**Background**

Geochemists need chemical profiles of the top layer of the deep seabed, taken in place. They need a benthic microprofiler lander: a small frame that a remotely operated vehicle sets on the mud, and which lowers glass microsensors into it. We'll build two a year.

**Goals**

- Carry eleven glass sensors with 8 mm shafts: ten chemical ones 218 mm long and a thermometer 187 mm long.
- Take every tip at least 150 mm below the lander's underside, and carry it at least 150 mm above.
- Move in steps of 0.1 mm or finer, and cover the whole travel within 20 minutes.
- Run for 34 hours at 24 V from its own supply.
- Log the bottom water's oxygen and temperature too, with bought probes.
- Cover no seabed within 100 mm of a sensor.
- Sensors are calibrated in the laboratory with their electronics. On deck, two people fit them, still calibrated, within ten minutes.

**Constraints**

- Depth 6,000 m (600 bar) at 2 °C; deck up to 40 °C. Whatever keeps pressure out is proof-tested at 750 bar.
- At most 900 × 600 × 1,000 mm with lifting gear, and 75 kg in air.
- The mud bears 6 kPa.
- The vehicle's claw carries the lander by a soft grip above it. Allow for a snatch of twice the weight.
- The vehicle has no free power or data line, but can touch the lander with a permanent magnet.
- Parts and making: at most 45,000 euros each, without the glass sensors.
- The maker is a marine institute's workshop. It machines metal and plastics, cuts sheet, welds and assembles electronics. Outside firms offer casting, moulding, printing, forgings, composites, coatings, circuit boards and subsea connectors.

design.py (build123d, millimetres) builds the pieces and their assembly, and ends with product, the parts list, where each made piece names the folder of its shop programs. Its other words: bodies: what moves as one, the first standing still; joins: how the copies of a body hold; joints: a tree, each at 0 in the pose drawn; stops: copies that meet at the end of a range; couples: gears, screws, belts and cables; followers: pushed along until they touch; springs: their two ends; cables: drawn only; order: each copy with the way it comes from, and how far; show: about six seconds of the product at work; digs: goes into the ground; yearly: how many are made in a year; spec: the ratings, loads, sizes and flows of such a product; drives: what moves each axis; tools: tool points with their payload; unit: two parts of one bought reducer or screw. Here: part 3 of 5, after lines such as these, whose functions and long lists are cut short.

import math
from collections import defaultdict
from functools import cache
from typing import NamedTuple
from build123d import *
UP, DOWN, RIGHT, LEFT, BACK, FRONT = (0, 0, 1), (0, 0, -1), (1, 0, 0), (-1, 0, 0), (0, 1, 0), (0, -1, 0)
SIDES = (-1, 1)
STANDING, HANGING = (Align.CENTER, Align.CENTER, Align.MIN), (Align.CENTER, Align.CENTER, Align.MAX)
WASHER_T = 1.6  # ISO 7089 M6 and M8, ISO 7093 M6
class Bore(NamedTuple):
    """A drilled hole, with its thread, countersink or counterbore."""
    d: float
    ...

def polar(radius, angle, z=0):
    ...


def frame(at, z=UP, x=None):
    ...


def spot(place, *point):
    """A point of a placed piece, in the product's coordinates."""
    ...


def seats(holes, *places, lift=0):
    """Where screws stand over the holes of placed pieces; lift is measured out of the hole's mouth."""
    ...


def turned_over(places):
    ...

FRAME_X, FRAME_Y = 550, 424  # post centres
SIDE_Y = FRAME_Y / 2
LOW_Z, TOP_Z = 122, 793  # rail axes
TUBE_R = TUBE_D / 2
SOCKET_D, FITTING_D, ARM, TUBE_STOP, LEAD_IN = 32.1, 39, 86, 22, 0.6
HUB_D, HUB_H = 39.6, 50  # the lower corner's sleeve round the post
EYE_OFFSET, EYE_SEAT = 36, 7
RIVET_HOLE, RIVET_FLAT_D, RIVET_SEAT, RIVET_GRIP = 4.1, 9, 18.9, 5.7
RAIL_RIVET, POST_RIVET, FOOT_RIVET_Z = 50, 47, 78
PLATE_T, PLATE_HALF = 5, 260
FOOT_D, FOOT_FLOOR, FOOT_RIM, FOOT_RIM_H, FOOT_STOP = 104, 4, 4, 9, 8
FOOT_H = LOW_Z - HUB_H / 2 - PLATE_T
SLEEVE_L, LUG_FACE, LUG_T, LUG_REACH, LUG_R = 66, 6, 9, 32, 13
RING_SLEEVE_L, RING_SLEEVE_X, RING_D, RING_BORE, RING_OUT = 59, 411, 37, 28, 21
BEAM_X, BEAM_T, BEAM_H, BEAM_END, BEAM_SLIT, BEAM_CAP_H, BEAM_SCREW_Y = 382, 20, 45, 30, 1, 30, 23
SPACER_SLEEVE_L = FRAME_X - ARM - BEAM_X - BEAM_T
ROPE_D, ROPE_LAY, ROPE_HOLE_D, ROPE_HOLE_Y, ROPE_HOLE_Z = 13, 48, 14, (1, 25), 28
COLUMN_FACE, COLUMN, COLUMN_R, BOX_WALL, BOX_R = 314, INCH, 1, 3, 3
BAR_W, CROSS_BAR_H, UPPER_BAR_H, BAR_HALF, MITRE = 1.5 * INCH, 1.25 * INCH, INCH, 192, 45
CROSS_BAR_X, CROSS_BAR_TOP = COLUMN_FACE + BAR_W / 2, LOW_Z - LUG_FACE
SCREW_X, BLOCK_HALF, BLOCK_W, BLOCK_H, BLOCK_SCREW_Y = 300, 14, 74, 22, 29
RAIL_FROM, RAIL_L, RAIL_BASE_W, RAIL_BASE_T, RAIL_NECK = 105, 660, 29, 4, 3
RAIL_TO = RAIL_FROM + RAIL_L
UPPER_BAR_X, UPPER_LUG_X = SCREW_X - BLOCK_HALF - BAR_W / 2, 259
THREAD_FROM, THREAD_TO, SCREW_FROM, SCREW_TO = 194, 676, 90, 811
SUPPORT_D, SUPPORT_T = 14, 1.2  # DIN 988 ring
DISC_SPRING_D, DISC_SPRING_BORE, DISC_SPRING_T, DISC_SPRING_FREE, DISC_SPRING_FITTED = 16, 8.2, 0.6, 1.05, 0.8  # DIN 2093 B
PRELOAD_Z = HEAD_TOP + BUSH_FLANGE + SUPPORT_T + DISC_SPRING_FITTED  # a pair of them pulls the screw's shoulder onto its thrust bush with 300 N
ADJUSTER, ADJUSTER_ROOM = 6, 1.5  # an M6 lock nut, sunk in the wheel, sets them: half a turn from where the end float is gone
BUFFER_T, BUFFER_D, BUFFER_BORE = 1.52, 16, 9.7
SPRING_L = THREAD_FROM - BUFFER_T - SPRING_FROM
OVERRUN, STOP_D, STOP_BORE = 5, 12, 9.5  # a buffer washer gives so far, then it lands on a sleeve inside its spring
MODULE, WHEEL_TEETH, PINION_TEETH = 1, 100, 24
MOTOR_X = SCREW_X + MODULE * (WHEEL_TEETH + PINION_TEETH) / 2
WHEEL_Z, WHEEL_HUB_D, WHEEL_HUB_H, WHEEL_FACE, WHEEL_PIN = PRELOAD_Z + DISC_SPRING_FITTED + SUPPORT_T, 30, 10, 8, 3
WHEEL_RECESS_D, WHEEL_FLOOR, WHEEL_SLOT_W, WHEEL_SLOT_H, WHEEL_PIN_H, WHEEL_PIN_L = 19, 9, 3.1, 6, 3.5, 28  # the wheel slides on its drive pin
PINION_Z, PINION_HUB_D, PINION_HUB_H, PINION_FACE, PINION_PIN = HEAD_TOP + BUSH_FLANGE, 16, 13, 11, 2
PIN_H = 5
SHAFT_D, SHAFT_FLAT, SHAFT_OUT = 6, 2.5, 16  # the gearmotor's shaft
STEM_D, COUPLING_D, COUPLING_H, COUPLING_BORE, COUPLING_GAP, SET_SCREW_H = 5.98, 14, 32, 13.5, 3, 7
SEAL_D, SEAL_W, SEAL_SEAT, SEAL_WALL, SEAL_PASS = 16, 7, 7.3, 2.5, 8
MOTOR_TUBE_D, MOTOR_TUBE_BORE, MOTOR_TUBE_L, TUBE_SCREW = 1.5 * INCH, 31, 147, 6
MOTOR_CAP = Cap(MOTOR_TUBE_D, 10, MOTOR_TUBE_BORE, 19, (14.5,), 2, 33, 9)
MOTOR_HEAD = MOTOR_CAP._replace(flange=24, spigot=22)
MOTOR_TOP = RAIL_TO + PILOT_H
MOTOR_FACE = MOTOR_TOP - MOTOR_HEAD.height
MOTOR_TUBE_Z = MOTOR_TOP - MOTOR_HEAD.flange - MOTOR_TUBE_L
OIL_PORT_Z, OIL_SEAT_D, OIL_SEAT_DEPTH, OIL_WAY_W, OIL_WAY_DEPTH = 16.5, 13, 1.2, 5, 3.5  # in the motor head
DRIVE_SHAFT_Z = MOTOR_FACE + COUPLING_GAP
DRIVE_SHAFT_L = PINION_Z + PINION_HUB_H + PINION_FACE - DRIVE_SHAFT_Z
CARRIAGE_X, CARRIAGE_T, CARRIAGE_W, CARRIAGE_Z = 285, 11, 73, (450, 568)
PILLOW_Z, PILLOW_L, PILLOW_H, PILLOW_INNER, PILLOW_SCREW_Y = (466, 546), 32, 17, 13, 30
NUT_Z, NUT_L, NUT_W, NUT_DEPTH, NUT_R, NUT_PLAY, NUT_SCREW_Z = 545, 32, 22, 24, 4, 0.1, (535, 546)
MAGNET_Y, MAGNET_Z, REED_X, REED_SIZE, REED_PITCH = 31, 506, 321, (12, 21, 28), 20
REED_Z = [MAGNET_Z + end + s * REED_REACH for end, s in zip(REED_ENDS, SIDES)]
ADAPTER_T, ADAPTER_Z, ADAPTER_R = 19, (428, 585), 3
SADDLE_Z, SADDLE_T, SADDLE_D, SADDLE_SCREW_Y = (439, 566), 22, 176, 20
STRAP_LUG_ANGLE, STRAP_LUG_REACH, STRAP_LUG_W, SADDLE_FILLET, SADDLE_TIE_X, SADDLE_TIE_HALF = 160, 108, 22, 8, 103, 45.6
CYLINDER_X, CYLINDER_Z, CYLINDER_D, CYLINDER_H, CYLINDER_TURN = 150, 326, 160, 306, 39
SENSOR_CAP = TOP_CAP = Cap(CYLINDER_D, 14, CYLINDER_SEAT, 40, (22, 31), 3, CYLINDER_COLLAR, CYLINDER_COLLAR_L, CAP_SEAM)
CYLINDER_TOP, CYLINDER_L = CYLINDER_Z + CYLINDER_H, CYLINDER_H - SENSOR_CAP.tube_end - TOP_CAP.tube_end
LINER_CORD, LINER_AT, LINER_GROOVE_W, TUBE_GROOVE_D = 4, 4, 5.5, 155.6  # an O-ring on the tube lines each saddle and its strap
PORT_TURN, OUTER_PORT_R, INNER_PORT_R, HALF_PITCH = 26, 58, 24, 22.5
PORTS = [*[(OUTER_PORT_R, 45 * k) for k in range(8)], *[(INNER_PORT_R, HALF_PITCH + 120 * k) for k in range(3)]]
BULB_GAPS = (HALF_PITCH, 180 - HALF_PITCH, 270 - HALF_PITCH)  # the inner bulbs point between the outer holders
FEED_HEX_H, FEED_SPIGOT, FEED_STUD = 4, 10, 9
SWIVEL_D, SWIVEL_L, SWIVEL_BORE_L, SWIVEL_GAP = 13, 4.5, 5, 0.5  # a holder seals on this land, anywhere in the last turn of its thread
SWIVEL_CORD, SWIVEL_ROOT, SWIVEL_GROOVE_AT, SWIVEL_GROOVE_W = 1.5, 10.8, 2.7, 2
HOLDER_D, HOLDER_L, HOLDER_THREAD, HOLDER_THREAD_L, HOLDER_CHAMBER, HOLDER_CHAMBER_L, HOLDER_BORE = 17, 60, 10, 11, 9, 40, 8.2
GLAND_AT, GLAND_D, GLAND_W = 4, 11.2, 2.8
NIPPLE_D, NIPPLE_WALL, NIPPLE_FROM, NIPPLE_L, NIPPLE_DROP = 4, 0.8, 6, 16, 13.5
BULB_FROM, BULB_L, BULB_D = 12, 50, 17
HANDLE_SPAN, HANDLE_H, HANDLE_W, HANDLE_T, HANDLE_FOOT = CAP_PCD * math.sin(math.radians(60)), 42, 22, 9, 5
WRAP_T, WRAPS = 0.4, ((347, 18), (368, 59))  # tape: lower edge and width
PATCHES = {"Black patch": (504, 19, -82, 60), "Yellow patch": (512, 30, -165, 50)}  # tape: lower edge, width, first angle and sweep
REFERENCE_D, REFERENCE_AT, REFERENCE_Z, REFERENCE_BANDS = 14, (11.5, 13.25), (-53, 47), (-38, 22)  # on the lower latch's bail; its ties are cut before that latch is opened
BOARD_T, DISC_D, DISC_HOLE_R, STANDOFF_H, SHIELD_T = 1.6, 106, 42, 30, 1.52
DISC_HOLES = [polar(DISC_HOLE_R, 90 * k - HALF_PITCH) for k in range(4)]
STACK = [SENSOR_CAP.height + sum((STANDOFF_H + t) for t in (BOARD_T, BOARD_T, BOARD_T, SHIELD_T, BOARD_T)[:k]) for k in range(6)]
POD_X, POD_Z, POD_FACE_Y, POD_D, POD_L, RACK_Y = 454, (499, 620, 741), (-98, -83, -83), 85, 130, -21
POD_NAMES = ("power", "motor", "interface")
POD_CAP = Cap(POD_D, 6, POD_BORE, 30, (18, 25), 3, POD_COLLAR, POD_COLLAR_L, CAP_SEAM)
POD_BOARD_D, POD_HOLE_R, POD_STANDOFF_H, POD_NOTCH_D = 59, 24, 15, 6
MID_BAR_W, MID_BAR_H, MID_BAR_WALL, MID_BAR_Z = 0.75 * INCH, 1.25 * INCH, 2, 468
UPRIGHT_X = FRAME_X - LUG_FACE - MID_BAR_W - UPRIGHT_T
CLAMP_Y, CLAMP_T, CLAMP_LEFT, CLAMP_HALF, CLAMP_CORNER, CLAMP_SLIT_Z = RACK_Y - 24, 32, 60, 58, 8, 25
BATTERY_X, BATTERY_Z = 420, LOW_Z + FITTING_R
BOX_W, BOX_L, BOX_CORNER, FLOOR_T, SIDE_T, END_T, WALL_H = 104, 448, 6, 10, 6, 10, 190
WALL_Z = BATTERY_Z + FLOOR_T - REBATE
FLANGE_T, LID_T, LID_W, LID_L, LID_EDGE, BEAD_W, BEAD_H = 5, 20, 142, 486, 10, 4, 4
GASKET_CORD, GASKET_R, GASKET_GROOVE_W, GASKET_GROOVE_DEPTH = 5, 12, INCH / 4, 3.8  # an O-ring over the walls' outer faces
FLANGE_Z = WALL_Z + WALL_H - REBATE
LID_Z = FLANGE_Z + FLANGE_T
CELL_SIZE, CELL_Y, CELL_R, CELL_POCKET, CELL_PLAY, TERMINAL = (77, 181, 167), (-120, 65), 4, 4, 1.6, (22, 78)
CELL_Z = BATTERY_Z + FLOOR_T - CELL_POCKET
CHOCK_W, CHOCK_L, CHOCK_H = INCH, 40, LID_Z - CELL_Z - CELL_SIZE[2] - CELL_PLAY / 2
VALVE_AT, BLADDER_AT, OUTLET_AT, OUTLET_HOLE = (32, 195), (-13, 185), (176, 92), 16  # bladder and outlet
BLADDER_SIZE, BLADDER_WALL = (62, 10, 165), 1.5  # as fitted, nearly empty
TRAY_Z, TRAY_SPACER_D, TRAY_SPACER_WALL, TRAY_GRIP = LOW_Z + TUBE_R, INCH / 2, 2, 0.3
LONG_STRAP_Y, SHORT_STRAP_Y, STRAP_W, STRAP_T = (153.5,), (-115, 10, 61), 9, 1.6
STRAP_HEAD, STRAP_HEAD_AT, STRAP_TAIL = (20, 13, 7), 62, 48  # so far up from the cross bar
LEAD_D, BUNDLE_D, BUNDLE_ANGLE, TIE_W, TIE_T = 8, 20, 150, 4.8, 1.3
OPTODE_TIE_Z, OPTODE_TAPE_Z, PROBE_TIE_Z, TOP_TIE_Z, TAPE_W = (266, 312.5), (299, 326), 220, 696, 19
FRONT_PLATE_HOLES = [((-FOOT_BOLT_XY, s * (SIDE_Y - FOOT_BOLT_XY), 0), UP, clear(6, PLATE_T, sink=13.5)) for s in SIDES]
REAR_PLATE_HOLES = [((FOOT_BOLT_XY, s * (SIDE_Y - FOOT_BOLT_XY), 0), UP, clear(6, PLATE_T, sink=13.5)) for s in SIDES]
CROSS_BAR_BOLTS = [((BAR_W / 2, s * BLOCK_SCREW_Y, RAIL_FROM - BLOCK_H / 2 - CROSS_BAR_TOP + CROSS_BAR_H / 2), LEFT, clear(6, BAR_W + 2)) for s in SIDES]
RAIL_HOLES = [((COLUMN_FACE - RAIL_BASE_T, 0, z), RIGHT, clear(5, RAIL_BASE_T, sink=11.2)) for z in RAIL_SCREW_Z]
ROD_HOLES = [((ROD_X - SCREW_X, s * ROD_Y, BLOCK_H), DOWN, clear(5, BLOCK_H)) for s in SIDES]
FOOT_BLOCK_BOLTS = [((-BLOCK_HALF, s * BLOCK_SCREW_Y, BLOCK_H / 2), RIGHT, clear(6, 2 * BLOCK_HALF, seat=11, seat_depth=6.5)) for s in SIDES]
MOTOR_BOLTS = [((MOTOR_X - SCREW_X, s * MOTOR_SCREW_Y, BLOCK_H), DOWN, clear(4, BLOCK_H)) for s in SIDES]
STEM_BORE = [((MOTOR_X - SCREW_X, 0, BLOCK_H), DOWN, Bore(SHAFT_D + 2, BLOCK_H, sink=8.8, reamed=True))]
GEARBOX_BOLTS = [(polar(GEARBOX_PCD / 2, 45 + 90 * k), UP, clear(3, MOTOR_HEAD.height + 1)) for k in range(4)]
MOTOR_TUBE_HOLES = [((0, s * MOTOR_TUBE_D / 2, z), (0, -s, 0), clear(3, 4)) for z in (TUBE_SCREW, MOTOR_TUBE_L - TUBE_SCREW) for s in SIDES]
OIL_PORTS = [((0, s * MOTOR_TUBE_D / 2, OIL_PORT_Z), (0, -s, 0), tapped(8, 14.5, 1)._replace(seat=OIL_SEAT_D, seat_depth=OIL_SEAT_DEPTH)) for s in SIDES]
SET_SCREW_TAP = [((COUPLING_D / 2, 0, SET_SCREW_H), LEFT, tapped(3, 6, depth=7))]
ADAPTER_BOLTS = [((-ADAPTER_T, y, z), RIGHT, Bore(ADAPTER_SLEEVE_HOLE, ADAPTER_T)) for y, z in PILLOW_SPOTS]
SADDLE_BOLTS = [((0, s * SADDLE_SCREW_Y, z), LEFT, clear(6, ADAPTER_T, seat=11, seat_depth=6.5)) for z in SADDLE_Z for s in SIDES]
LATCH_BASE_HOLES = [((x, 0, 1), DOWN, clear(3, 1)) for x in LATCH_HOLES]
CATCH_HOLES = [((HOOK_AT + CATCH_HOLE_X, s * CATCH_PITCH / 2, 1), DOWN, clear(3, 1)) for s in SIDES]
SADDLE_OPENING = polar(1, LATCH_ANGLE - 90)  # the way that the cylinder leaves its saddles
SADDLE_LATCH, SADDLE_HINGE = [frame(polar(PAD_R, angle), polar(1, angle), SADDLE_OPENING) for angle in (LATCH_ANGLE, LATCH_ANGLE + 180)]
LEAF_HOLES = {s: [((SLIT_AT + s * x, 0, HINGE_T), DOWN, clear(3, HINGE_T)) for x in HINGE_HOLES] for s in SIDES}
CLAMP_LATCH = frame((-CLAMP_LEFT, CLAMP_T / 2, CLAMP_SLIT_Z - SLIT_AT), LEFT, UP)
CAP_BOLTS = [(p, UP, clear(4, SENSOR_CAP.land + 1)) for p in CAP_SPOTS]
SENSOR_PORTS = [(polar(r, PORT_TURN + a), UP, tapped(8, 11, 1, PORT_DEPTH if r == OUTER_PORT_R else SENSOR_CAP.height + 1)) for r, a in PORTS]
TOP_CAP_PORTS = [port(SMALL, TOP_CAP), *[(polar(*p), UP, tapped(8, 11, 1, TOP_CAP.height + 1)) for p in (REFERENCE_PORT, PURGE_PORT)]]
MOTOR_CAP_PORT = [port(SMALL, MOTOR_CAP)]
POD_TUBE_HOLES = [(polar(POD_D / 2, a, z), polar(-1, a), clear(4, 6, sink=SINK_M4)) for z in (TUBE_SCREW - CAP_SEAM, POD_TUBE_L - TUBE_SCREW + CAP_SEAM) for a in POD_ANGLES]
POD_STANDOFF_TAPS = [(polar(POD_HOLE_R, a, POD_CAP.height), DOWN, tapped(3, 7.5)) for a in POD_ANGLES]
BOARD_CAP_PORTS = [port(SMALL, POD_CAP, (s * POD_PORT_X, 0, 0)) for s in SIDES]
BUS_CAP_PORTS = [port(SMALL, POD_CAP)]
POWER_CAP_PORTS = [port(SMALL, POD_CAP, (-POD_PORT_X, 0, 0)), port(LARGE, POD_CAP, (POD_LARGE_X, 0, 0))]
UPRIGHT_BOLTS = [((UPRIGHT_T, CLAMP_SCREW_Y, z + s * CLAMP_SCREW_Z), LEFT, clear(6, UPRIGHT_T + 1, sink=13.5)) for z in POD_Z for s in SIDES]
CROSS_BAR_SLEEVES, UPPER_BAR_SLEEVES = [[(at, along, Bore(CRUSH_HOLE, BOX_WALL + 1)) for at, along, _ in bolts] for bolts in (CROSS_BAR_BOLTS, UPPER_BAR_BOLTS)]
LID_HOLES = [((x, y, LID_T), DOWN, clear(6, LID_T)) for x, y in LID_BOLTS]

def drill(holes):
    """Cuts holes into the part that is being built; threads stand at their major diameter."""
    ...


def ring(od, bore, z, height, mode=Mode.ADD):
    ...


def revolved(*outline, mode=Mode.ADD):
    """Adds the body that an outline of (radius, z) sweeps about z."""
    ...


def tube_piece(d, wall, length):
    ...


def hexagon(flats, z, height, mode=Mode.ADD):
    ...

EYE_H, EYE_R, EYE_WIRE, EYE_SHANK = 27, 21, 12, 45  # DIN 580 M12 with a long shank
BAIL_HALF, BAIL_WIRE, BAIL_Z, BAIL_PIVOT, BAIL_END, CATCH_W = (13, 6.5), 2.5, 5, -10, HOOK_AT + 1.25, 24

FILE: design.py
# ---- Inside the battery ----
def make_lead_block():
    with BuildPart() as block:
        with BuildSketch():
            RectangleRounded(*CELL_SIZE[:2], CELL_R)
        extrude(amount=CELL_SIZE[2])
        with Locations(*[(TERMINAL[0], s * TERMINAL[1], CELL_SIZE[2]) for s in SIDES]):
            Box(10, 10, 8, align=STANDING)
    return block.part


def make_bladder():
    """Open to the sea through its neck. It is fitted holding 0.06 l and swells to 0.45 l; oil and electrolyte shrink by 0.2 l on a dive."""
    width, thickness, height = BLADDER_SIZE
    with BuildPart() as bladder:
        revolved((0, -8), (12, -8), (12, 0), (6, 0), (6, 14), (0, 14))
        for wall, mode in ((0, Mode.ADD), (BLADDER_WALL, Mode.SUBTRACT)):
            with BuildSketch(Plane.XY.offset(-8 - wall)):
                SlotOverall(width - 2 * wall, thickness - 2 * wall)
            extrude(amount=2 * wall - height, mode=mode)
        drill([((0, 0, 14), DOWN, Bore(6, 26))])
    return bladder.part


def make_relief_valve():
    with BuildPart() as valve:
        hexagon(17, 0, 11)
        Cylinder(6, 14, align=HANGING)
        drill([((0, 0, 11), DOWN, Bore(5, 4))])
    return valve.part


FUSE_T, FUSE_W, FUSE_L = 14, 26, 38


def make_fuse_holder():
    with BuildPart() as holder:
        Box(FUSE_T, FUSE_W, FUSE_L)
        fillet(holder.edges().filter_by(Axis.Z), 2)
    return holder.part


# ---- Ties, tape and rope ----
def two_circle_hull(r0, r1, distance, mode=Mode.ADD):
    angle = math.degrees(math.acos((r0 - r1) / distance))
    a, b = polar(r0, angle), polar(r1, angle) + (distance, 0, 0)
    Circle(r0, mode=mode)
    Polygon((a.X, -a.Y), (b.X, -b.Y), (b.X, b.Y), (a.X, a.Y), align=None, mode=mode)
    with Locations((distance, 0)):
        Circle(r1, mode=mode)


@cache
def make_tie(other_d, width=TIE_W, thickness=TIE_T, reach=0, own_r=TUBE_R):
    """Drawn closed round a frame tube and what lies beside it on +x; thin ones are tape, without a head."""
    reach = reach or own_r + other_d / 2
    with BuildPart() as tie:
        with BuildSketch():
            two_circle_hull(own_r + thickness, other_d / 2 + thickness, reach)
            two_circle_hull(own_r, other_d / 2, reach, Mode.SUBTRACT)
        extrude(amount=width / 2, both=True)
        if thickness >= 1:
            with Locations((reach + other_d / 2 + 3, 0, 0)):
                Box(5.6, 7, width + 3)
    return tie.part


@cache
def make_wrap(width, thickness=WRAP_T, d=CYLINDER_D):
    return tube_piece(d + 2 * thickness, thickness, width)


def make_patch(name):
    _, width, _, angle = PATCHES[name]
    with BuildPart() as patch:
        with BuildSketch(Plane.XZ):
            with Locations((CYLINDER_D / 2, 0)):
                Rectangle(WRAP_T, width, align=Align.MIN)
        revolve(axis=Axis.Z, revolution_arc=angle)
    return patch.part


def tie_round(corners, width, thickness):
    """A tie drawn closed round an outline, with its head on the side that ends at the first corner."""
    first, last = Vector(corners[0]), Vector(corners[-1])
    with BuildPart() as tie:
        with BuildSketch():
            Polygon(*corners, align=None)
            offset(amount=thickness)
            Polygon(*corners, align=None, mode=Mode.SUBTRACT)
        extrude(amount=width / 2, both=True)
        with Locations(frame((first + last) / 2, UP, first - last) * Pos(0, -thickness / 2, 0)):
            Box(1.6 * width, 3 * thickness, 1.6 * width, align=(Align.CENTER, Align.MAX, Align.CENTER))
    return tie.part


def make_beam_tie(low):
    return tie_round([(0, BEAM_H), (0, low), (BEAM_T, low), (BEAM_T, BEAM_H)], 2.5, 1)


HANDLE_TIE_H, HANDLE_CORD = 15, (HANDLE_SPAN / 2 + 8, -16)  # where the cylinder's cable passes the handle's leg
SADDLE_CORD = (-58, SADDLE_T / 2 + 9)  # and where it passes the upper saddle's foot


def make_handle_tie():
    inner, outer, side, (x, y), r = HANDLE_SPAN / 2 - 20, HANDLE_SPAN / 2 + 7, HANDLE_W / 2, HANDLE_CORD, LEAD_D / 2 + 1
    return tie_round([(inner, -side), (x, y - r - 1), (x + r, y - r), (x + r, y + r), (outer, side), (inner, side)], TIE_W, TIE_T)


def make_saddle_tie():
    half, top, (y, z), r = SADDLE_TIE_HALF, SADDLE_T / 2, SADDLE_CORD, LEAD_D / 2 + 2
    return tie_round([(half, -top), (half, top), (y + 2, z + r + 1), (y - r, z + r), (y - r, z - 2), (-half, -top)], 3.6, 1)


BATTERY_LEAD_D, MID_BAR_TIE_Y, MID_BAR_CORD = 10, -135, (-16, -22)  # where the battery's cable passes under the mid bar


def make_mid_bar_tie():
    x, z, (u, v), r = MID_BAR_W / 2, MID_BAR_H / 2, MID_BAR_CORD, BATTERY_LEAD_D / 2 + 2
    return tie_round([(-x, z), (u - r, v + r / 2), (u - r, v - r / 2), (u - r / 2, v - r), (u + r / 2, v - r), (x, -z), (x, z)], 3.6, 1)


REFERENCE_TIE_TILT = 35
BAIL_SLANT = math.atan2(BAIL_HALF[0] - BAIL_HALF[1], BAIL_END - BAIL_PIVOT)
REFERENCE_TIE_Z = BAIL_HALF[1] + (BAIL_END - REFERENCE_AT[0]) * math.tan(BAIL_SLANT)


def make_reference_tie():
    """Runs slantwise round the electrode and one wire of the bail."""
    tilt, gap = math.radians(REFERENCE_TIE_TILT), REFERENCE_AT[1] - BAIL_Z
    big, small = REFERENCE_D / 2 / math.cos(tilt) + math.tan(tilt), BAIL_WIRE / 2 / math.sin(tilt - BAIL_SLANT) + 1 / math.tan(tilt - BAIL_SLANT)
    with BuildPart() as tie:
        with BuildSketch():
            for more, mode in ((0.9, Mode.ADD), (0, Mode.SUBTRACT)):
                Ellipse(big + more, REFERENCE_D / 2 + more, mode=mode)
                Polygon((0.4 - big - more, -2), (-small - more, -gap), (small + more, -gap), (big + more - 0.4, -2), align=None, mode=mode)
                with Locations((0, -gap)):
                    Ellipse(small + more, BAIL_WIRE / 2 + more, mode=mode)
        extrude(amount=1, both=True)
    return tie.part


@cache
def make_strap(round_the_bar):
    """A long tie round lid and tray; the far one also takes in the cross bar."""
    left, right, top, bar_low = BATTERY_X - LID_W / 2, BATTERY_X + LID_W / 2, LID_Z + LID_T, CROSS_BAR_TOP - CROSS_BAR_H
    bar = [(COLUMN_FACE, CROSS_BAR_TOP), (COLUMN_FACE, bar_low), (COLUMN_FACE + BAR_W, bar_low)]
    corners = [(left, top), *(bar if round_the_bar else [(left, TRAY_Z)]), (right, TRAY_Z), (right, top)]
    with BuildPart() as strap:
        with BuildSketch(Plane.XZ):
            Polygon(*corners, align=None)
            offset(amount=STRAP_T)
            Polygon(*corners, align=None, mode=Mode.SUBTRACT)
        extrude(amount=STRAP_W / 2, both=True)
        if round_the_bar:
            foot, run = Vector(COLUMN_FACE, 0, CROSS_BAR_TOP), Vector(left - COLUMN_FACE, 0, top - CROSS_BAR_TOP).normalized()
            with Locations(frame(foot + run * STRAP_HEAD_AT, run.cross(Vector(BACK)), run)):
                Box(*STRAP_HEAD, align=STANDING)
                with Locations((0, 0, STRAP_HEAD[2] - 1)):
                    Box(STRAP_TAIL, STRAP_W, STRAP_T, align=(Align.MAX, Align.CENTER, Align.MAX))
    return strap.part


EYE_SPOTS = [Vector(EYE_OFFSET, s * (SIDE_Y - EYE_OFFSET), TOP_Z + EYE_SEAT) for s in SIDES]
KNOT, FIST, FIST_R = Vector(296, 0, 853), Vector(186, 0, 856), 26
EYE_ANGLES = [math.degrees(math.atan2(KNOT.Y - p.Y, KNOT.X - p.X)) for p in EYE_SPOTS]
EYE_LOOPS = [p + polar(EYE_R, a, EYE_H + 0.2) for p, a in zip(EYE_SPOTS, EYE_ANGLES)]
EYE_SPLICES = [p + polar(19, a) for p, a in zip(EYE_LOOPS, EYE_ANGLES)]
BEAM_EYE, BEAM_SPLICE = Vector(BEAM_X, sum(ROPE_HOLE_Y) / 2, TOP_Z + ROPE_HOLE_Z), Vector(414, 13, 850)
ROPE_LEGS = {
    "near": [EYE_SPLICES[0], (103, -138, 822), (156, -110, 819), (203, -80, 830), (250, -44, 848), KNOT + (-3, -7, 2)],
    "far": [EYE_SPLICES[1], (110, 145, 817), (175, 118, 810), (237, 88, 813), (283, 52, 822), (296, 24, 834), KNOT + (0, 6, -5)],
    "beam": [KNOT + (8, 0, 2), (335, 4, 861), (370, 10, 863), (397, 12, 859), BEAM_SPLICE],
    "fist": [KNOT + (-5, 3, 6), (272, 4, 871), (248, 2, 872), (225, 0, 863), FIST + (10, 0, 1)],
}
ROPE_TAPES, ROPE_TIES = (("near", 0.06), ("near", 0.69), ("near", 0.765), ("far", 0.6), ("fist", 0.64)), (("near", 0.63), ("beam", 0.12))  # leg, and share of its length
WHIPPING_D = 15


def on_rope(leg, share):
    path = Edge.make_spline([Vector(p) for p in ROPE_LEGS[leg]])
    return frame(path @ share, path % share)


def laid_rope(*points):
    """Three strands twisted along a smooth line."""
    path = Edge.make_spline([Vector(p) for p in points])
    count, across, sections = round(path.length / ROPE_LAY * 12), Vector(0.3, 1, 0.1), []
    for k in range(count + 1):
        at, way = path @ (k / count), path % (k / count)
        across = (across - way * across.dot(way)).normalized()
        lobe = lambda r, a: Plane(at, across, way).from_local_coords(polar(r * ROPE_D / 2, a + 30 * k))
        sections.append(Wire([Edge.make_three_point_arc(lobe(0.55, a - 60), lobe(1, a), lobe(0.55, a + 60)) for a in (0, 120, 240)]))
    return Solid.make_loft(sections)


def knot(centre, radius, turns):
    """Turns of rope laid round a core, in three directions."""
    cord = radius / 4.2
    with BuildPart() as ball:
        Sphere(radius - 1.2 * cord)
        for k, way in enumerate((UP, RIGHT, BACK)):
            for j in range(turns):
                shift = (j - (turns - 1) / 2) * 2.1 * cord
                with Locations(frame(Vector(way) * shift, way)):
                    Torus(math.sqrt((radius - cord - 0.3 * k) ** 2 - shift ** 2), cord)
    return Pos(centre) * Rot(20, 25, 10) * ball.part


def make_lifting_rope():
    """A three-leg bridle, spliced into the two eyes and through the beam, with a monkey's fist for the vehicle's claw."""
    half = (ROPE_HOLE_Y[1] - ROPE_HOLE_Y[0]) / 2
    side = [(BEAM_T + 17, 7, 19), (BEAM_T + 14, half - 1, 6), (BEAM_T + 2, half, 0), (BEAM_T / 2, half, 0), (2, half, 0), (-6.5, 0.7 * half, 0)]
    eye = [(BEAM_T + 13, 5, 27), *side, (2 - half, 0, 0), *[(x, -y, z) for x, y, z in side[::-1]], (BEAM_T + 13, -5, 27)]
    with BuildPart() as rope:
        add(knot(KNOT, 19, 2))
        for points in ROPE_LEGS.values():
            add(laid_rope(*points))
        add(knot(FIST, FIST_R, 3))
        with Locations(*[on_rope(*at) for at in ROPE_TAPES]):  # the splices' ends are whipped, and taped over
            Cylinder(WHIPPING_D / 2, TAPE_W + 1)
        with Locations(BEAM_SPLICE):
            Sphere(13)
        add(laid_rope(*[BEAM_EYE + p for p in eye]))
        for loop, splice in zip(EYE_LOOPS, EYE_SPLICES):
            with Locations(splice):
                Sphere(9.5)
            with Locations(loop):
                Torus((EYE_WIRE + ROPE_D) / 2 - 0.45, ROPE_D / 2 - 0.5)
    return rope.part


def make_rope_tie():
    with BuildPart() as tie:
        ring(ROPE_D + 2 * TIE_T, ROPE_D, -TIE_W / 2, TIE_W)
        with Locations((ROPE_D / 2 + 3, 0, 0)):
            Box(5.6, 7, TIE_W + 3)
    return tie.part


# ---- Where each piece sits, in the order in which it goes in ----
PLACES, JOINS = defaultdict(list), []
HERE = [Location()]


def copies(piece, places):
    """Gives a piece these places, and returns the names of the copies."""
    first = len(PLACES[piece]) + 1
    PLACES[piece] += places
    return [f"{piece}-{first + k}" for k in range(len(places))]


def rounded(vector):
    return [round(v, 3) + 0 for v in Vector(vector)]


def way_in(path):
    """Straight moves, from a piece's place outward."""
    if len(path) == 1:
        return {"from": rounded(Vector(path[0]).normalized()), "travel": round(Vector(path[0]).length)}
    return {"path": [rounded(move) for move in path]} if path else {}


def join(kind, many, to):
    """Joins copies pair by pair, or all to one."""
    JOINS.extend([a, b, kind] for a, b in zip(many, to * len(many) if len(to) == 1 else to))


class Group:
    """What is built aside and goes in as one."""

    def __init__(self, name):
        self.name, self.steps, self.copies = name, [], []

    def step(self, names, **how):
        self.steps.append({"put": names, **(how if self.steps else {})})
        self.copies += names
        return names

    def put(self, piece, places, way=UP, travel=60, **more):
        """Each copy comes along way, which is given in the piece's own coordinates."""
        names, ways = copies(piece, places), [rounded(spot(place, *way) - place.position) for place in places]
        for k, along in enumerate(ways):
            if along not in ways[:k]:
                self.step([name for name, other in zip(names, ways) if other == along], **{"from": along, "travel": travel}, **more)
        return names

    def unit(self, parts, *path):
        """The parts of one bought unit go in together."""
        return self.step([name for piece, places in parts.items() for name in copies(piece, places)], **way_in(path))

    def tie(self, piece, places, how="tied"):
        return [self.step([name], in_place=how)[0] for name in copies(piece, places)]

    def take(self, group, *path):
        self.steps += [{"group": group.name, "steps": group.steps}, {"put": [f"@{group.name}"], **way_in(path)}]
        self.copies += group.copies

    def screws(self, d, length, places, head="Cap", washer=None, **more):
        """Screws in tapped metal go in with thread locker."""
        if washer:
            self.put(washer, places, travel=10)
            places = raised(places, WASHER_T)
        return self.put(f"{head} screw M{d}x{length}", places, travel=length + 2, **more)

    def nuts(self, d, places, travel=15):
        self.put(f"Washer M{d}", places, travel=travel)
        return self.put(f"Lock nut M{d}", raised(places, WASHER_T), travel=travel)

    def bolts(self, d, length, places, grip):
        self.screws(d, length, places, washer=f"Washer M{d}")
        self.nuts(d, behind(places, grip))

    def rivets(self, fittings, on_axis, outward):
        self.put("Blind rivet", [place * frame(Vector(on_axis) + Vector(outward) * RIVET_SEAT, outward) for place in fittings], travel=12)

    def latch(self, place):
        out = Plane(place).z_dir
        self.put("Catch plate", [place], travel=20)
        self.screws(3, 8, seats(CATCH_HOLES, place), "Button")
        base, lever, bail = self.unit({"Latch base": [place], "Latch lever": [place], "Latch bail": [place]}, Plane(place).x_dir * 2.7, out * 20)
        self.screws(3, 8, seats(LATCH_BASE_HOLES, place), "Button", aside={lever: rounded(out * 40)})
        return bail

    def o_rings(self, cap, place):
        return self.put(f"O-ring {cap.root:.0f}x{cap.cord}", [place * Pos(0, 0, cap.flange + z) for z in cap.grooves], travel=cap.spigot + 5)

    def plug(self, size, place):
        self.unit({f"{size} plug": [place], f"{size} sleeve": [place]}, Plane(place).z_dir * 30)


def raised(places, height):
    return [place * Pos(0, 0, height) for place in places]


def behind(places, grip):
    """Where the nuts sit, on the far side of what the screws clamp."""
    return turned_over(raised(places, -grip))


def sunk(holes, *places):
    """Seats of countersunk screws: an ISO 10642 head is 2.24 d across."""
    bore = holes[0][2]
    return seats(holes, *places, lift=(2.24 * math.floor(bore.d) - bore.sink) / 2)


NEAR, FAR = -SIDE_Y, SIDE_Y
HALF_TURN, QUARTER_TURN = Rot(0, 0, 180), Rot(0, 0, 90)


def facing_in(x, z):
    """A place on the near and on the far side, each with its +y toward the middle."""
    return [Pos(x, NEAR, z), Pos(x, FAR, z) * HALF_TURN]


def leg(x, y):
    group, post_at = Group(f"leg at {x}, {y}"), facing_in(x, 0)[y > 0]
    post = group.put("Rear post" if x else "Front post", [post_at])
    if x:
        sleeve_at = [frame((x, y, MID_BAR_Z), RIGHT, UP if y > 0 else DOWN)]
        join("glue", group.put("Lug sleeve", sleeve_at, RIGHT if y > 0 else LEFT, TOP_Z - MID_BAR_Z + 20), post)
        group.rivets(sleeve_at, (0, 0, 0), UP)
    flipped = (x > 0) != (y > 0)
    low_at = [Pos(x, y, LOW_Z) * Rot(180 * (y > 0), 180 * (x > 0), 0)]
    top_at = [Pos(x, y, TOP_Z) * Rot(0, 0, 180 * (x > 0))]
    low = group.put("Low corner", low_at, UP if flipped else DOWN, LOW_Z + HUB_H)
    foot = group.put("Foot", raised([post_at], PLATE_T), DOWN, FOOT_H)
    top = group.put("Top corner left" if not flipped else "Switch corner" if x else "Top corner right", top_at, UP, ARM)
    join("glue", low + foot + top, post)
    group.rivets([post_at], (0, 0, LOW_Z), FRONT)
    group.rivets([post_at], (0, 0, FOOT_RIVET_Z), FRONT)
    group.rivets([post_at], (0, 0, TOP_Z - POST_RIVET), FRONT)
    return group, low, top

def end_frame(x):
    group = Group("rear end" if x else "front end")
    (near, *near_corners), (far, *far_corners) = leg(x, NEAR), leg(x, FAR)
    low_at, top_at = [[Pos(x, NEAR, z) * QUARTER_TURN] for z in (LOW_Z, TOP_Z)]
    group.take(near)
    rails = [group.put("Low end rail", low_at, RIGHT, ARM), group.put("Top rear rail" if x else "Top front rail", top_at, RIGHT, ARM)]
    if x:
        sleeve_at = [frame((x, RACK_Y, TOP_Z), RIGHT, FRONT)]
        join("glue", group.put("Lug sleeve", sleeve_at, LEFT, SIDE_Y - RACK_Y + 20), rails[1])
        group.rivets(sleeve_at, (0, 0, 0), UP)
    group.take(far, (0, ARM, 0))
    for rail, first, second in zip(rails, near_corners, far_corners):
        join("glue", first + second, rail)
    for along in (RAIL_RIVET, FRAME_Y - RAIL_RIVET):
        group.rivets(top_at, (along, 0, 0), UP)
    return group, near_corners[0] + far_corners[0], near_corners[1] + far_corners[1]


def tube_frame():
    group = Group("frame")
    (front, front_low, front_top), (rear, rear_low, rear_top) = end_frame(0), end_frame(FRAME_X)
    group.take(front)
    low_at, top_at = [[Pos(0, y, z) for y in (NEAR, FAR)] for z in (LOW_Z, TOP_Z)]
    low, top = group.put("Low side rail", low_at, RIGHT, ARM), group.put("Top side rail", top_at, RIGHT, ARM)
    for piece, x, z, rails in (("Lug sleeve", CROSS_BAR_X, LOW_Z, low), ("Ring sleeve", RING_SLEEVE_X, LOW_Z, low), ("Lug sleeve", UPPER_LUG_X, TOP_Z, top)):
        join("glue", group.step(copies(piece, facing_in(x, z)), **{"from": RIGHT, "travel": FRAME_X - x + 20}), rails)
    spacer_x = FRAME_X - ARM - SPACER_SLEEVE_L / 2
    join("glue", group.put("Spacer sleeve", [frame((spacer_x, y, TOP_Z), RIGHT) for y in (NEAR, FAR)], UP, FRAME_X - spacer_x + 20), top)
    group.take(rear, (ARM, 0, 0))
    for corners, rails in ((front_low, low), (rear_low, low), (front_top, top), (rear_top, top)):
        join("glue", corners, rails)
    group.rivets(low_at, (CROSS_BAR_X, 0, 0), UP)
    for x in (RAIL_RIVET, UPPER_LUG_X, FRAME_X - RAIL_RIVET):
        group.rivets(top_at, (x, 0, 0), UP)
    for piece, holes, place in (("Front plate", FRONT_PLATE_HOLES, Pos(0, 0, 0)), ("Rear plate", REAR_PLATE_HOLES, Pos(FRAME_X, 0, 0))):
        group.put(piece, [place], DOWN, 20)
        group.screws(6, 16, sunk(holes, place), "Countersunk")
        tops = behind(seats(holes, place), PLATE_T + FOOT_FLOOR)
        group.put("Nylon washer", tops, travel=15)
        group.put("Dome nut M6", raised(tops, WASHER_T), travel=15)
    return group


MOTOR_AT, MOTOR_HEAD_AT = Pos(MOTOR_X, 0, MOTOR_FACE), Pos(MOTOR_X, 0, MOTOR_TOP) * Rot(180, 0, 0)
MOTOR_CAP_AT = Pos(MOTOR_X, 0, MOTOR_TUBE_Z - MOTOR_CAP.flange)
HALF_TOOTH = Rot(0, 0, 180 / PINION_TEETH)
SOCKETS = {}  # where each cable plugs in


def bulkhead(group, name, size, place):
    SOCKETS[name] = size, place
    group.put(f"{size} bulkhead", [place], travel=20)


def fit_bulbs(group, places, bodies):
    """Soft bulbs on nipples keep the oil at the sea's pressure."""
    nipples = group.put("Nipple", raised(places, NIPPLE_FROM), travel=6)
    join("glue", nipples, bodies)
    bulbs = group.put("Bulb", raised(places, BULB_FROM), travel=14)
    join("press", bulbs, nipples)
    join("tie", group.tie("Bulb tie", raised(places, BULB_FROM + 3)), bulbs)


def motor_unit():
    group, head, cap = Group("motor unit"), Group("motor head"), Group("motor cap")
    shaft_at, tube_at = Pos(MOTOR_X, 0, DRIVE_SHAFT_Z) * HALF_TOOTH, Pos(MOTOR_X, 0, MOTOR_TUBE_Z)
    turning = group.unit({"Gearmotor": [MOTOR_AT], "Gearmotor shaft": [MOTOR_AT * HALF_TOOTH]})[1:]
    turning += group.put("Drive shaft", [shaft_at], travel=20)
    turning += group.put("Set screw M3x4", seats(SET_SCREW_TAP, shaft_at, lift=SHAFT_FLAT + 4 - COUPLING_D / 2), travel=8)
    housing = head.put("Motor head", [MOTOR_HEAD_AT])
    join("press", head.put("Shaft seal", raised([MOTOR_HEAD_AT], SEAL_SEAT - SEAL_W), DOWN, 12), housing)
    head.o_rings(MOTOR_HEAD, MOTOR_HEAD_AT)
    group.take(head, (0, 0, DRIVE_SHAFT_L + 10))
    group.screws(3, 50, seats(GEARBOX_BOLTS, MOTOR_HEAD_AT), "Sealing")
    cap.put("Motor cap", [MOTOR_CAP_AT])
    cap.o_rings(MOTOR_CAP, MOTOR_CAP_AT)
    bulkhead(cap, "motor", "Small", *seats(MOTOR_CAP_PORT, MOTOR_CAP_AT))
    cap.put("Motor tube", [tube_at], travel=30)
    cap.screws(3, 8, seats(MOTOR_TUBE_HOLES[:2], tube_at), "Button")
    group.take(cap, (0, 0, -MOTOR_TUBE_L))  # its lead is plugged in first
    group.screws(3, 6, seats(MOTOR_TUBE_HOLES[2:], tube_at), "Button")
    for piece, place in zip(("Compensator", "Purge plug"), seats(OIL_PORTS, MOTOR_HEAD_AT, lift=-OIL_SEAT_DEPTH)):
        group.put(piece, [place], travel=15)
    return group, turning


CROSS_BAR_AT = Pos(CROSS_BAR_X, 0, CROSS_BAR_TOP - CROSS_BAR_H / 2)
SCREW_AXIS, FOOT_BLOCK_AT, HEAD_BLOCK_AT = Pos(SCREW_X, 0, 0), Pos(SCREW_X, 0, RAIL_FROM - BLOCK_H), Pos(SCREW_X, 0, RAIL_TO)
REED_AT = [Pos(REED_X, COLUMN / 2, z) for z in REED_Z]


def column_unit():
    """Returns the group, and its copies that ride on the carriage, turn with the screw and turn with the motor."""
    group, foot, head, spindle = Group("column"), Group("foot block"), Group("head block"), Group("lead screw")
    join("weld", group.put("Cross bar", [CROSS_BAR_AT]), group.put("Column", [Pos(COLUMN_FACE + COLUMN / 2, 0, 0)], travel=20))
    pillows = [Pos(CARRIAGE_X + CARRIAGE_T, 0, z) * Rot(turn, 0, 0) for z in PILLOW_Z for turn in (0, 180)]
    riding = group.unit({"Guide rail": HERE, "Pillow block": pillows}, (-30, 0, 0))[1:]
    group.screws(5, 12, sunk(RAIL_HOLES, *HERE), "Countersunk")
    group.put("Limit switch", REED_AT, BACK, 30)
    group.screws(3, 25, [at * frame((0, REED_SIZE[1], s * REED_PITCH / 2), BACK) for at in REED_AT for s in SIDES])

    block = foot.put("Foot block", [FOOT_BLOCK_AT])
    join("press", foot.put("Bush 8", raised([FOOT_BLOCK_AT], BLOCK_H), travel=15), block)
    group.take(foot, (-40, 0, 0))
    group.put("Bar sleeve", seats(CROSS_BAR_SLEEVES, CROSS_BAR_AT, lift=BOX_WALL - BAR_W), travel=40)
    group.screws(6, 70, seats(FOOT_BLOCK_BOLTS, FOOT_BLOCK_AT, lift=-FOOT_BLOCK_BOLTS[0][2].seat_depth))
    group.nuts(6, seats(CROSS_BAR_BOLTS, CROSS_BAR_AT))
    group.screws(5, 30, behind(seats(ROD_HOLES, FOOT_BLOCK_AT), BLOCK_H))

    screw, nut = spindle.unit({"Lead screw": [SCREW_AXIS], "Lead nut": raised([SCREW_AXIS], NUT_Z)})
    for end in (Pos(SCREW_X, 0, THREAD_FROM) * Rot(180, 0, 0), Pos(SCREW_X, 0, THREAD_TO)):
        spindle.put("Buffer washer", [end], travel=150)
        join("glue", spindle.put("Stop sleeve", raised([end], BUFFER_T + OVERRUN), travel=150), [screw])
        spindle.put("Buffer spring", raised([end], BUFFER_T), travel=150)
        spindle.put("Washer M8", raised([end], BUFFER_T + SPRING_L))
    group.take(spindle, (0, 0, 20), (-60, 0, 0))

    block = head.put("Head block", [HEAD_BLOCK_AT])
    join("press", head.put("Bush 8", [*raised([HEAD_BLOCK_AT], BLOCK_H), *turned_over([HEAD_BLOCK_AT])], travel=15), block)
    join("press", head.put("Bush 6", seats(STEM_BORE, HEAD_BLOCK_AT), travel=15), block)
    group.take(head, (0, 0, 60))
    group.screws(5, 30, seats(ROD_HOLES, HEAD_BLOCK_AT))
    motor, driving = motor_unit()
    group.take(motor, (0, 0, -60), (60, 0, 0))
    group.screws(4, 25, seats(MOTOR_BOLTS, HEAD_BLOCK_AT))

    wheel_at, pinion_at = Pos(SCREW_X, 0, WHEEL_Z), Pos(MOTOR_X, 0, PINION_Z) * HALF_TOOTH
    turning = [name for name in spindle.copies if name != nut and not name.startswith("Buffer washer")]
    discs = raised([SCREW_AXIS], PRELOAD_Z)
    for piece, places in (("Support ring", raised(discs, -DISC_SPRING_FITTED - SUPPORT_T)), ("Disc spring", turned_over(discs)), ("Disc spring", discs), ("Support ring", raised(discs, DISC_SPRING_FITTED))):
        turning += group.step(copies(piece, places), **way_in([(0, 0, 30)]))
    pinion = group.put("Pinion", [pinion_at], travel=30)
    pinion_pin = group.put("Spring pin 2x16", [pinion_at * frame((0, 0, PIN_H), BACK)], travel=30)
    join("press", [*pinion, driving[1]], pinion_pin)
    fixed, floor = len(group.copies), raised([wheel_at], WHEEL_FLOOR)
    join("press", group.put("Drive pin", [wheel_at * frame((0, -WHEEL_PIN_L / 2, WHEEL_PIN_H), BACK)], travel=30), [screw])
    group.put("Wheel", [wheel_at], travel=30)
    group.put("Large washer", floor, travel=15)
    group.put(f"Lock nut M{ADJUSTER}", raised(floor, WASHER_T), travel=15)
    return group, riding + [nut], turning + group.copies[fixed:], driving + pinion + pinion_pin


CARRIAGE_AT = Pos(CARRIAGE_X, 0, 0)
SADDLE_AT = [Pos(CYLINDER_X, 0, z) for z in SADDLE_Z]


def saddle_unit():
    group = Group("adapter")
    group.put("Adapter plate", [CARRIAGE_AT])
    group.put("Adapter sleeve", seats(ADAPTER_BOLTS, CARRIAGE_AT, lift=-ADAPTER_T), travel=25)
    saddles = group.put("Saddle", SADDLE_AT, LEFT, 20)
    group.screws(6, 30, seats(SADDLE_BOLTS, CARRIAGE_AT, lift=-SADDLE_BOLTS[0][2].seat_depth))
    return group, saddles


def shut_saddle(group, place):
    hinge = place * SADDLE_HINGE
    group.put("Saddle strap", [place], SADDLE_OPENING, 40)
    group.unit({"Saddle leaf": [hinge], "Strap leaf": [hinge]}, Plane(hinge).z_dir * 20)
    group.screws(3, 8, seats([*LEAF_HOLES[-1], *LEAF_HOLES[1]], hinge), "Button")
    return group.latch(place * SADDLE_LATCH)


CYLINDER_AT = Pos(CYLINDER_X, 0, CYLINDER_Z) * Rot(0, 0, CYLINDER_TURN)
TOP_CAP_AT = CYLINDER_AT * Pos(0, 0, CYLINDER_TOP - CYLINDER_Z) * Rot(180, 0, 0)
STACK_AT = CYLINDER_AT * Rot(0, 0, PORT_TURN)
GLAND_PLACE, PURGE_PLACE = seats(TOP_CAP_PORTS[1:], TOP_CAP_AT)
TOP_SCREWS = seats(CAP_BOLTS, TOP_CAP_AT)
HANDLE_AT = frame((TOP_SCREWS[1].position + TOP_SCREWS[3].position) / 2, UP, TOP_SCREWS[1].position - TOP_SCREWS[3].position)


def cylinder_unit():
    group, lid = Group("sensor cylinder"), Group("top cap")
    group.put("Sensor cap", [CYLINDER_AT])
    group.put("Feedthrough", seats(SENSOR_PORTS, CYLINDER_AT), travel=15)
    for z, piece in zip(STACK, (*["Amplifier board"] * 3, "Shield", "Logger board")):
        group.put("Standoff M4x30", [STACK_AT * Pos(p + (0, 0, z)) for p in DISC_HOLES], travel=12)
        group.put(piece, raised([STACK_AT], z + STANDOFF_H), travel=20)
    group.screws(4, 8, [STACK_AT * Pos(p + (0, 0, STACK[-1])) for p in DISC_HOLES])
    group.o_rings(SENSOR_CAP, CYLINDER_AT)
    tube = group.put("Cylinder tube", raised([CYLINDER_AT], SENSOR_CAP.tube_end), travel=STACK[-1] + 10)
    group.screws(4, 40, seats(CAP_BOLTS, CYLINDER_AT))
    join("press", group.tie("O-ring 155x4", raised(SADDLE_AT, LINER_AT), "opened"), tube)  # stretched onto the floors of their grooves, 0.6 mm tight
    lid.put("Top cap", [TOP_CAP_AT])
    lid.o_rings(TOP_CAP, TOP_CAP_AT)
    bulkhead(lid, "cylinder", "Small", *seats(TOP_CAP_PORTS[:1], TOP_CAP_AT))
    lid.put("Reference gland", [GLAND_PLACE], travel=15)
    lid.put("Purge plug", [PURGE_PLACE], travel=15)
    group.take(lid, (0, 0, TOP_CAP.spigot + 10))  # its two leads are plugged into the logger board first
    group.put("Handle", [HANDLE_AT], travel=20)
    group.screws(4, 45, raised([TOP_SCREWS[1], TOP_SCREWS[3]], HANDLE_FOOT))
    group.screws(4, 40, [TOP_SCREWS[k] for k in (0, 2, 4, 5)])
    for piece, (z, _) in zip(("Narrow tape", "Wide tape"), WRAPS):
        join("glue", group.tie(piece, [Pos(CYLINDER_X, 0, z)], "wound"), tube)
    for piece, (z, _, angle, _) in PATCHES.items():
        join("glue", group.tie(piece, [Pos(CYLINDER_X, 0, z) * Rot(0, 0, angle)], "wound"), tube)
    join("tie", group.tie("Stop tie", [Pos(CYLINDER_X, 0, SADDLE_Z[0] + SADDLE_T / 2)]), tube)
    fit_sensors(group)
    return group, tube


def holder_places():
    """Each holder hangs under its feedthrough, with its bulb pointing outward."""
    spots = [polar(*p) for p in PORTS]
    aims = [*spots[:-len(BULB_GAPS)], *[polar(OUTER_PORT_R, gap) - p for gap, p in zip(BULB_GAPS, spots[-len(BULB_GAPS):])]]
    return [STACK_AT * frame(p + (0, 0, -FEED_HEX_H - SWIVEL_GAP), UP, aim) for p, aim in zip(spots, aims)]


THERMISTOR_PORT = 5


def fit_sensors(group):
    holders = holder_places()
    group.tie("O-ring 11x1.5", raised(holders, SWIVEL_GAP - SWIVEL_GROOVE_AT), "opened")
    bodies = group.put("Sensor holder", holders, DOWN, 25)
    group.tie("O-ring 8x2", raised(holders, GLAND_AT - HOLDER_L), "opened")
    sockets = turned_over(raised(holders, SWIVEL_GAP - FEED_SPIGOT))
    glass = [group.put("Thermistor" if k == THERMISTOR_PORT else "Microsensor", [place], travel=HOLDER_L)[0] for k, place in enumerate(sockets)]
    join("press", glass, [f"Feedthrough-{k + 1}" for k in range(len(PORTS))])  # a sprung plug contact, pulled off by hand
    fit_bulbs(group, [place * frame((0, 0, -NIPPLE_DROP), RIGHT) for place in holders], bodies)


BOX_AT = Pos(BATTERY_X, 0, BATTERY_Z)
OUTLET_PLACE = frame((BATTERY_X + BOX_W / 2, OUTLET_AT[0], WALL_Z + OUTLET_AT[1]), RIGHT)
LID_AT = Pos(BATTERY_X, 0, LID_Z)
FUSE_AT = Pos(BATTERY_X + TERMINAL[0] + 5, CELL_Y[1] + (CELL_SIZE[1] + FUSE_W) / 2, WALL_Z + OUTLET_AT[1] + FUSE_L + 1)


def battery_unit():
    group, lid = Group("battery"), Group("lid")
    floor = group.put("Box floor", [BOX_AT])
    ends = group.put("Box end", [Pos(BATTERY_X, s * BOX_L / 2, WALL_Z) * Rot(0, 0, 90 - 90 * s) for s in SIDES], travel=10)
    sides = [group.put(piece, [Pos(BATTERY_X + s * (BOX_W - SIDE_T) / 2, 0, WALL_Z)], (s, 0, 0), 15)[0] for s, piece in zip(SIDES, ("Box side", "Box outlet side"))]
    flange = group.put("Box flange", [Pos(BATTERY_X, 0, FLANGE_Z)], travel=10)
    for walls, to in ((ends + sides, floor), (ends + sides, flange), (ends, sides[:1]), (ends, sides[1:])):
        join("weld", walls, to)
    bulkhead(group, "battery", "Large", OUTLET_PLACE)
    group.put("Outlet nut", behind([OUTLET_PLACE], SIDE_T), travel=15)
    blocks = group.put("Lead block", [Pos(BATTERY_X, y, CELL_Z) for y in CELL_Y], travel=WALL_H + 20)
    join("glue", group.put("Fuse holder", [FUSE_AT], travel=WALL_H / 2), blocks[1:])
    plate = lid.put("Lid", [LID_AT])
    lid.put("Lid gasket", raised([LID_AT], GASKET_GROOVE_DEPTH / 2), DOWN, 10)
    join("weld", lid.put("Chock", [LID_AT * Pos(0, y, -CHOCK_H) for y in CELL_Y], DOWN, 10), plate)
    lid.put("Bladder", [LID_AT * Pos(*BLADDER_AT)], DOWN, 20)
    lid.put("Relief valve", [LID_AT * Pos(*VALVE_AT, LID_T)], travel=20)
    group.take(lid, (0, 0, WALL_H))
    heads = seats(LID_HOLES, LID_AT)
    group.screws(6, 45, heads, washer="Large washer")
    group.nuts(6, behind(heads, LID_T + FLANGE_T), travel=22)
    group.tie("Sealant bead", [LID_AT], "poured")
    return group


POD_AT = [frame((POD_X, y + POD_L, z), FRONT, RIGHT) for y, z in zip(POD_FACE_Y, POD_Z)]
POD_BOARD_Z = POD_CAP.height + POD_STANDOFF_H


def housing(name, place):
    group, lid = Group(f"{name} housing"), Group(f"{name} lid")
    lid_at, tube_at = place * Pos(0, 0, POD_L) * Rot(0, 180, 0), place * Pos(0, 0, POD_CAP.tube_end)
    group.put("Board cap", [place])
    group.o_rings(POD_CAP, place)
    for side, port_at in zip(("left", "right"), seats(BOARD_CAP_PORTS, place)):
        bulkhead(group, f"{name} {side}", "Small", port_at)
    group.put("Standoff M3x15", seats(POD_STANDOFF_TAPS, place), travel=10)
    group.put(f"{name.capitalize()} board", raised([place], POD_BOARD_Z), travel=20)
    group.screws(3, 6, seats(POD_STANDOFF_TAPS, place, lift=POD_STANDOFF_H + BOARD_T), "Button")
    lid.put("Power cap" if name == "power" else "Bus cap", [lid_at])
    lid.o_rings(POD_CAP, lid_at)
    bus, *supply = seats(POWER_CAP_PORTS if name == "power" else BUS_CAP_PORTS, lid_at)
    bulkhead(lid, f"{name} bus", "Small", bus)
    if supply:
        bulkhead(lid, "supply", "Large", *supply)
    tube = lid.put("Housing tube", [tube_at], DOWN, POD_CAP.spigot + 10)
    lid.screws(4, 10, sunk(POD_TUBE_HOLES[3:], tube_at), "Countersunk")
    group.take(lid, (0, -POD_BOARD_Z - 20, 0))  # its leads are plugged in first
    group.screws(4, 10, sunk(POD_TUBE_HOLES[:3], tube_at), "Countersunk")
    return group, tube


UPRIGHT_AT, MID_BAR_AT = Pos(UPRIGHT_X, RACK_Y, 0), Pos(FRAME_X - LUG_FACE - MID_BAR_W / 2, 0, MID_BAR_Z)
MID_BAR_TIE_AT = MID_BAR_AT * frame((0, MID_BAR_TIE_Y, 0), FRONT, RIGHT)


def rack_unit():
    group = Group("rack")
    group.put("Upright", [UPRIGHT_AT])
    for name, place, z in zip(POD_NAMES, POD_AT, POD_Z):
        clamp, clamp_at = Group(f"{name} clamp"), Pos(POD_X, CLAMP_Y, z)
        block = clamp.put("Clamp block", [clamp_at])
        pod, tube = housing(name, place)
        clamp.take(pod, (0, -POD_L, 0))
        clamp.latch(clamp_at * CLAMP_LATCH)
        join("clamp", block, tube)  # drawn shut by the toggle latch, not by a screw
        group.take(clamp, (-20, 0, 0))
    group.screws(6, 20, sunk(UPRIGHT_BOLTS, UPRIGHT_AT), "Countersunk")
    return group


def beside_post(x, angle, distance, z, y=NEAR):
    return Pos(Vector(x, y, 0) + polar(distance, angle, z)) * Rot(0, 0, angle)


def lug_seats(places):
    return [place * Pos(0, LUG_REACH, LUG_T - LUG_FACE) for place in places]
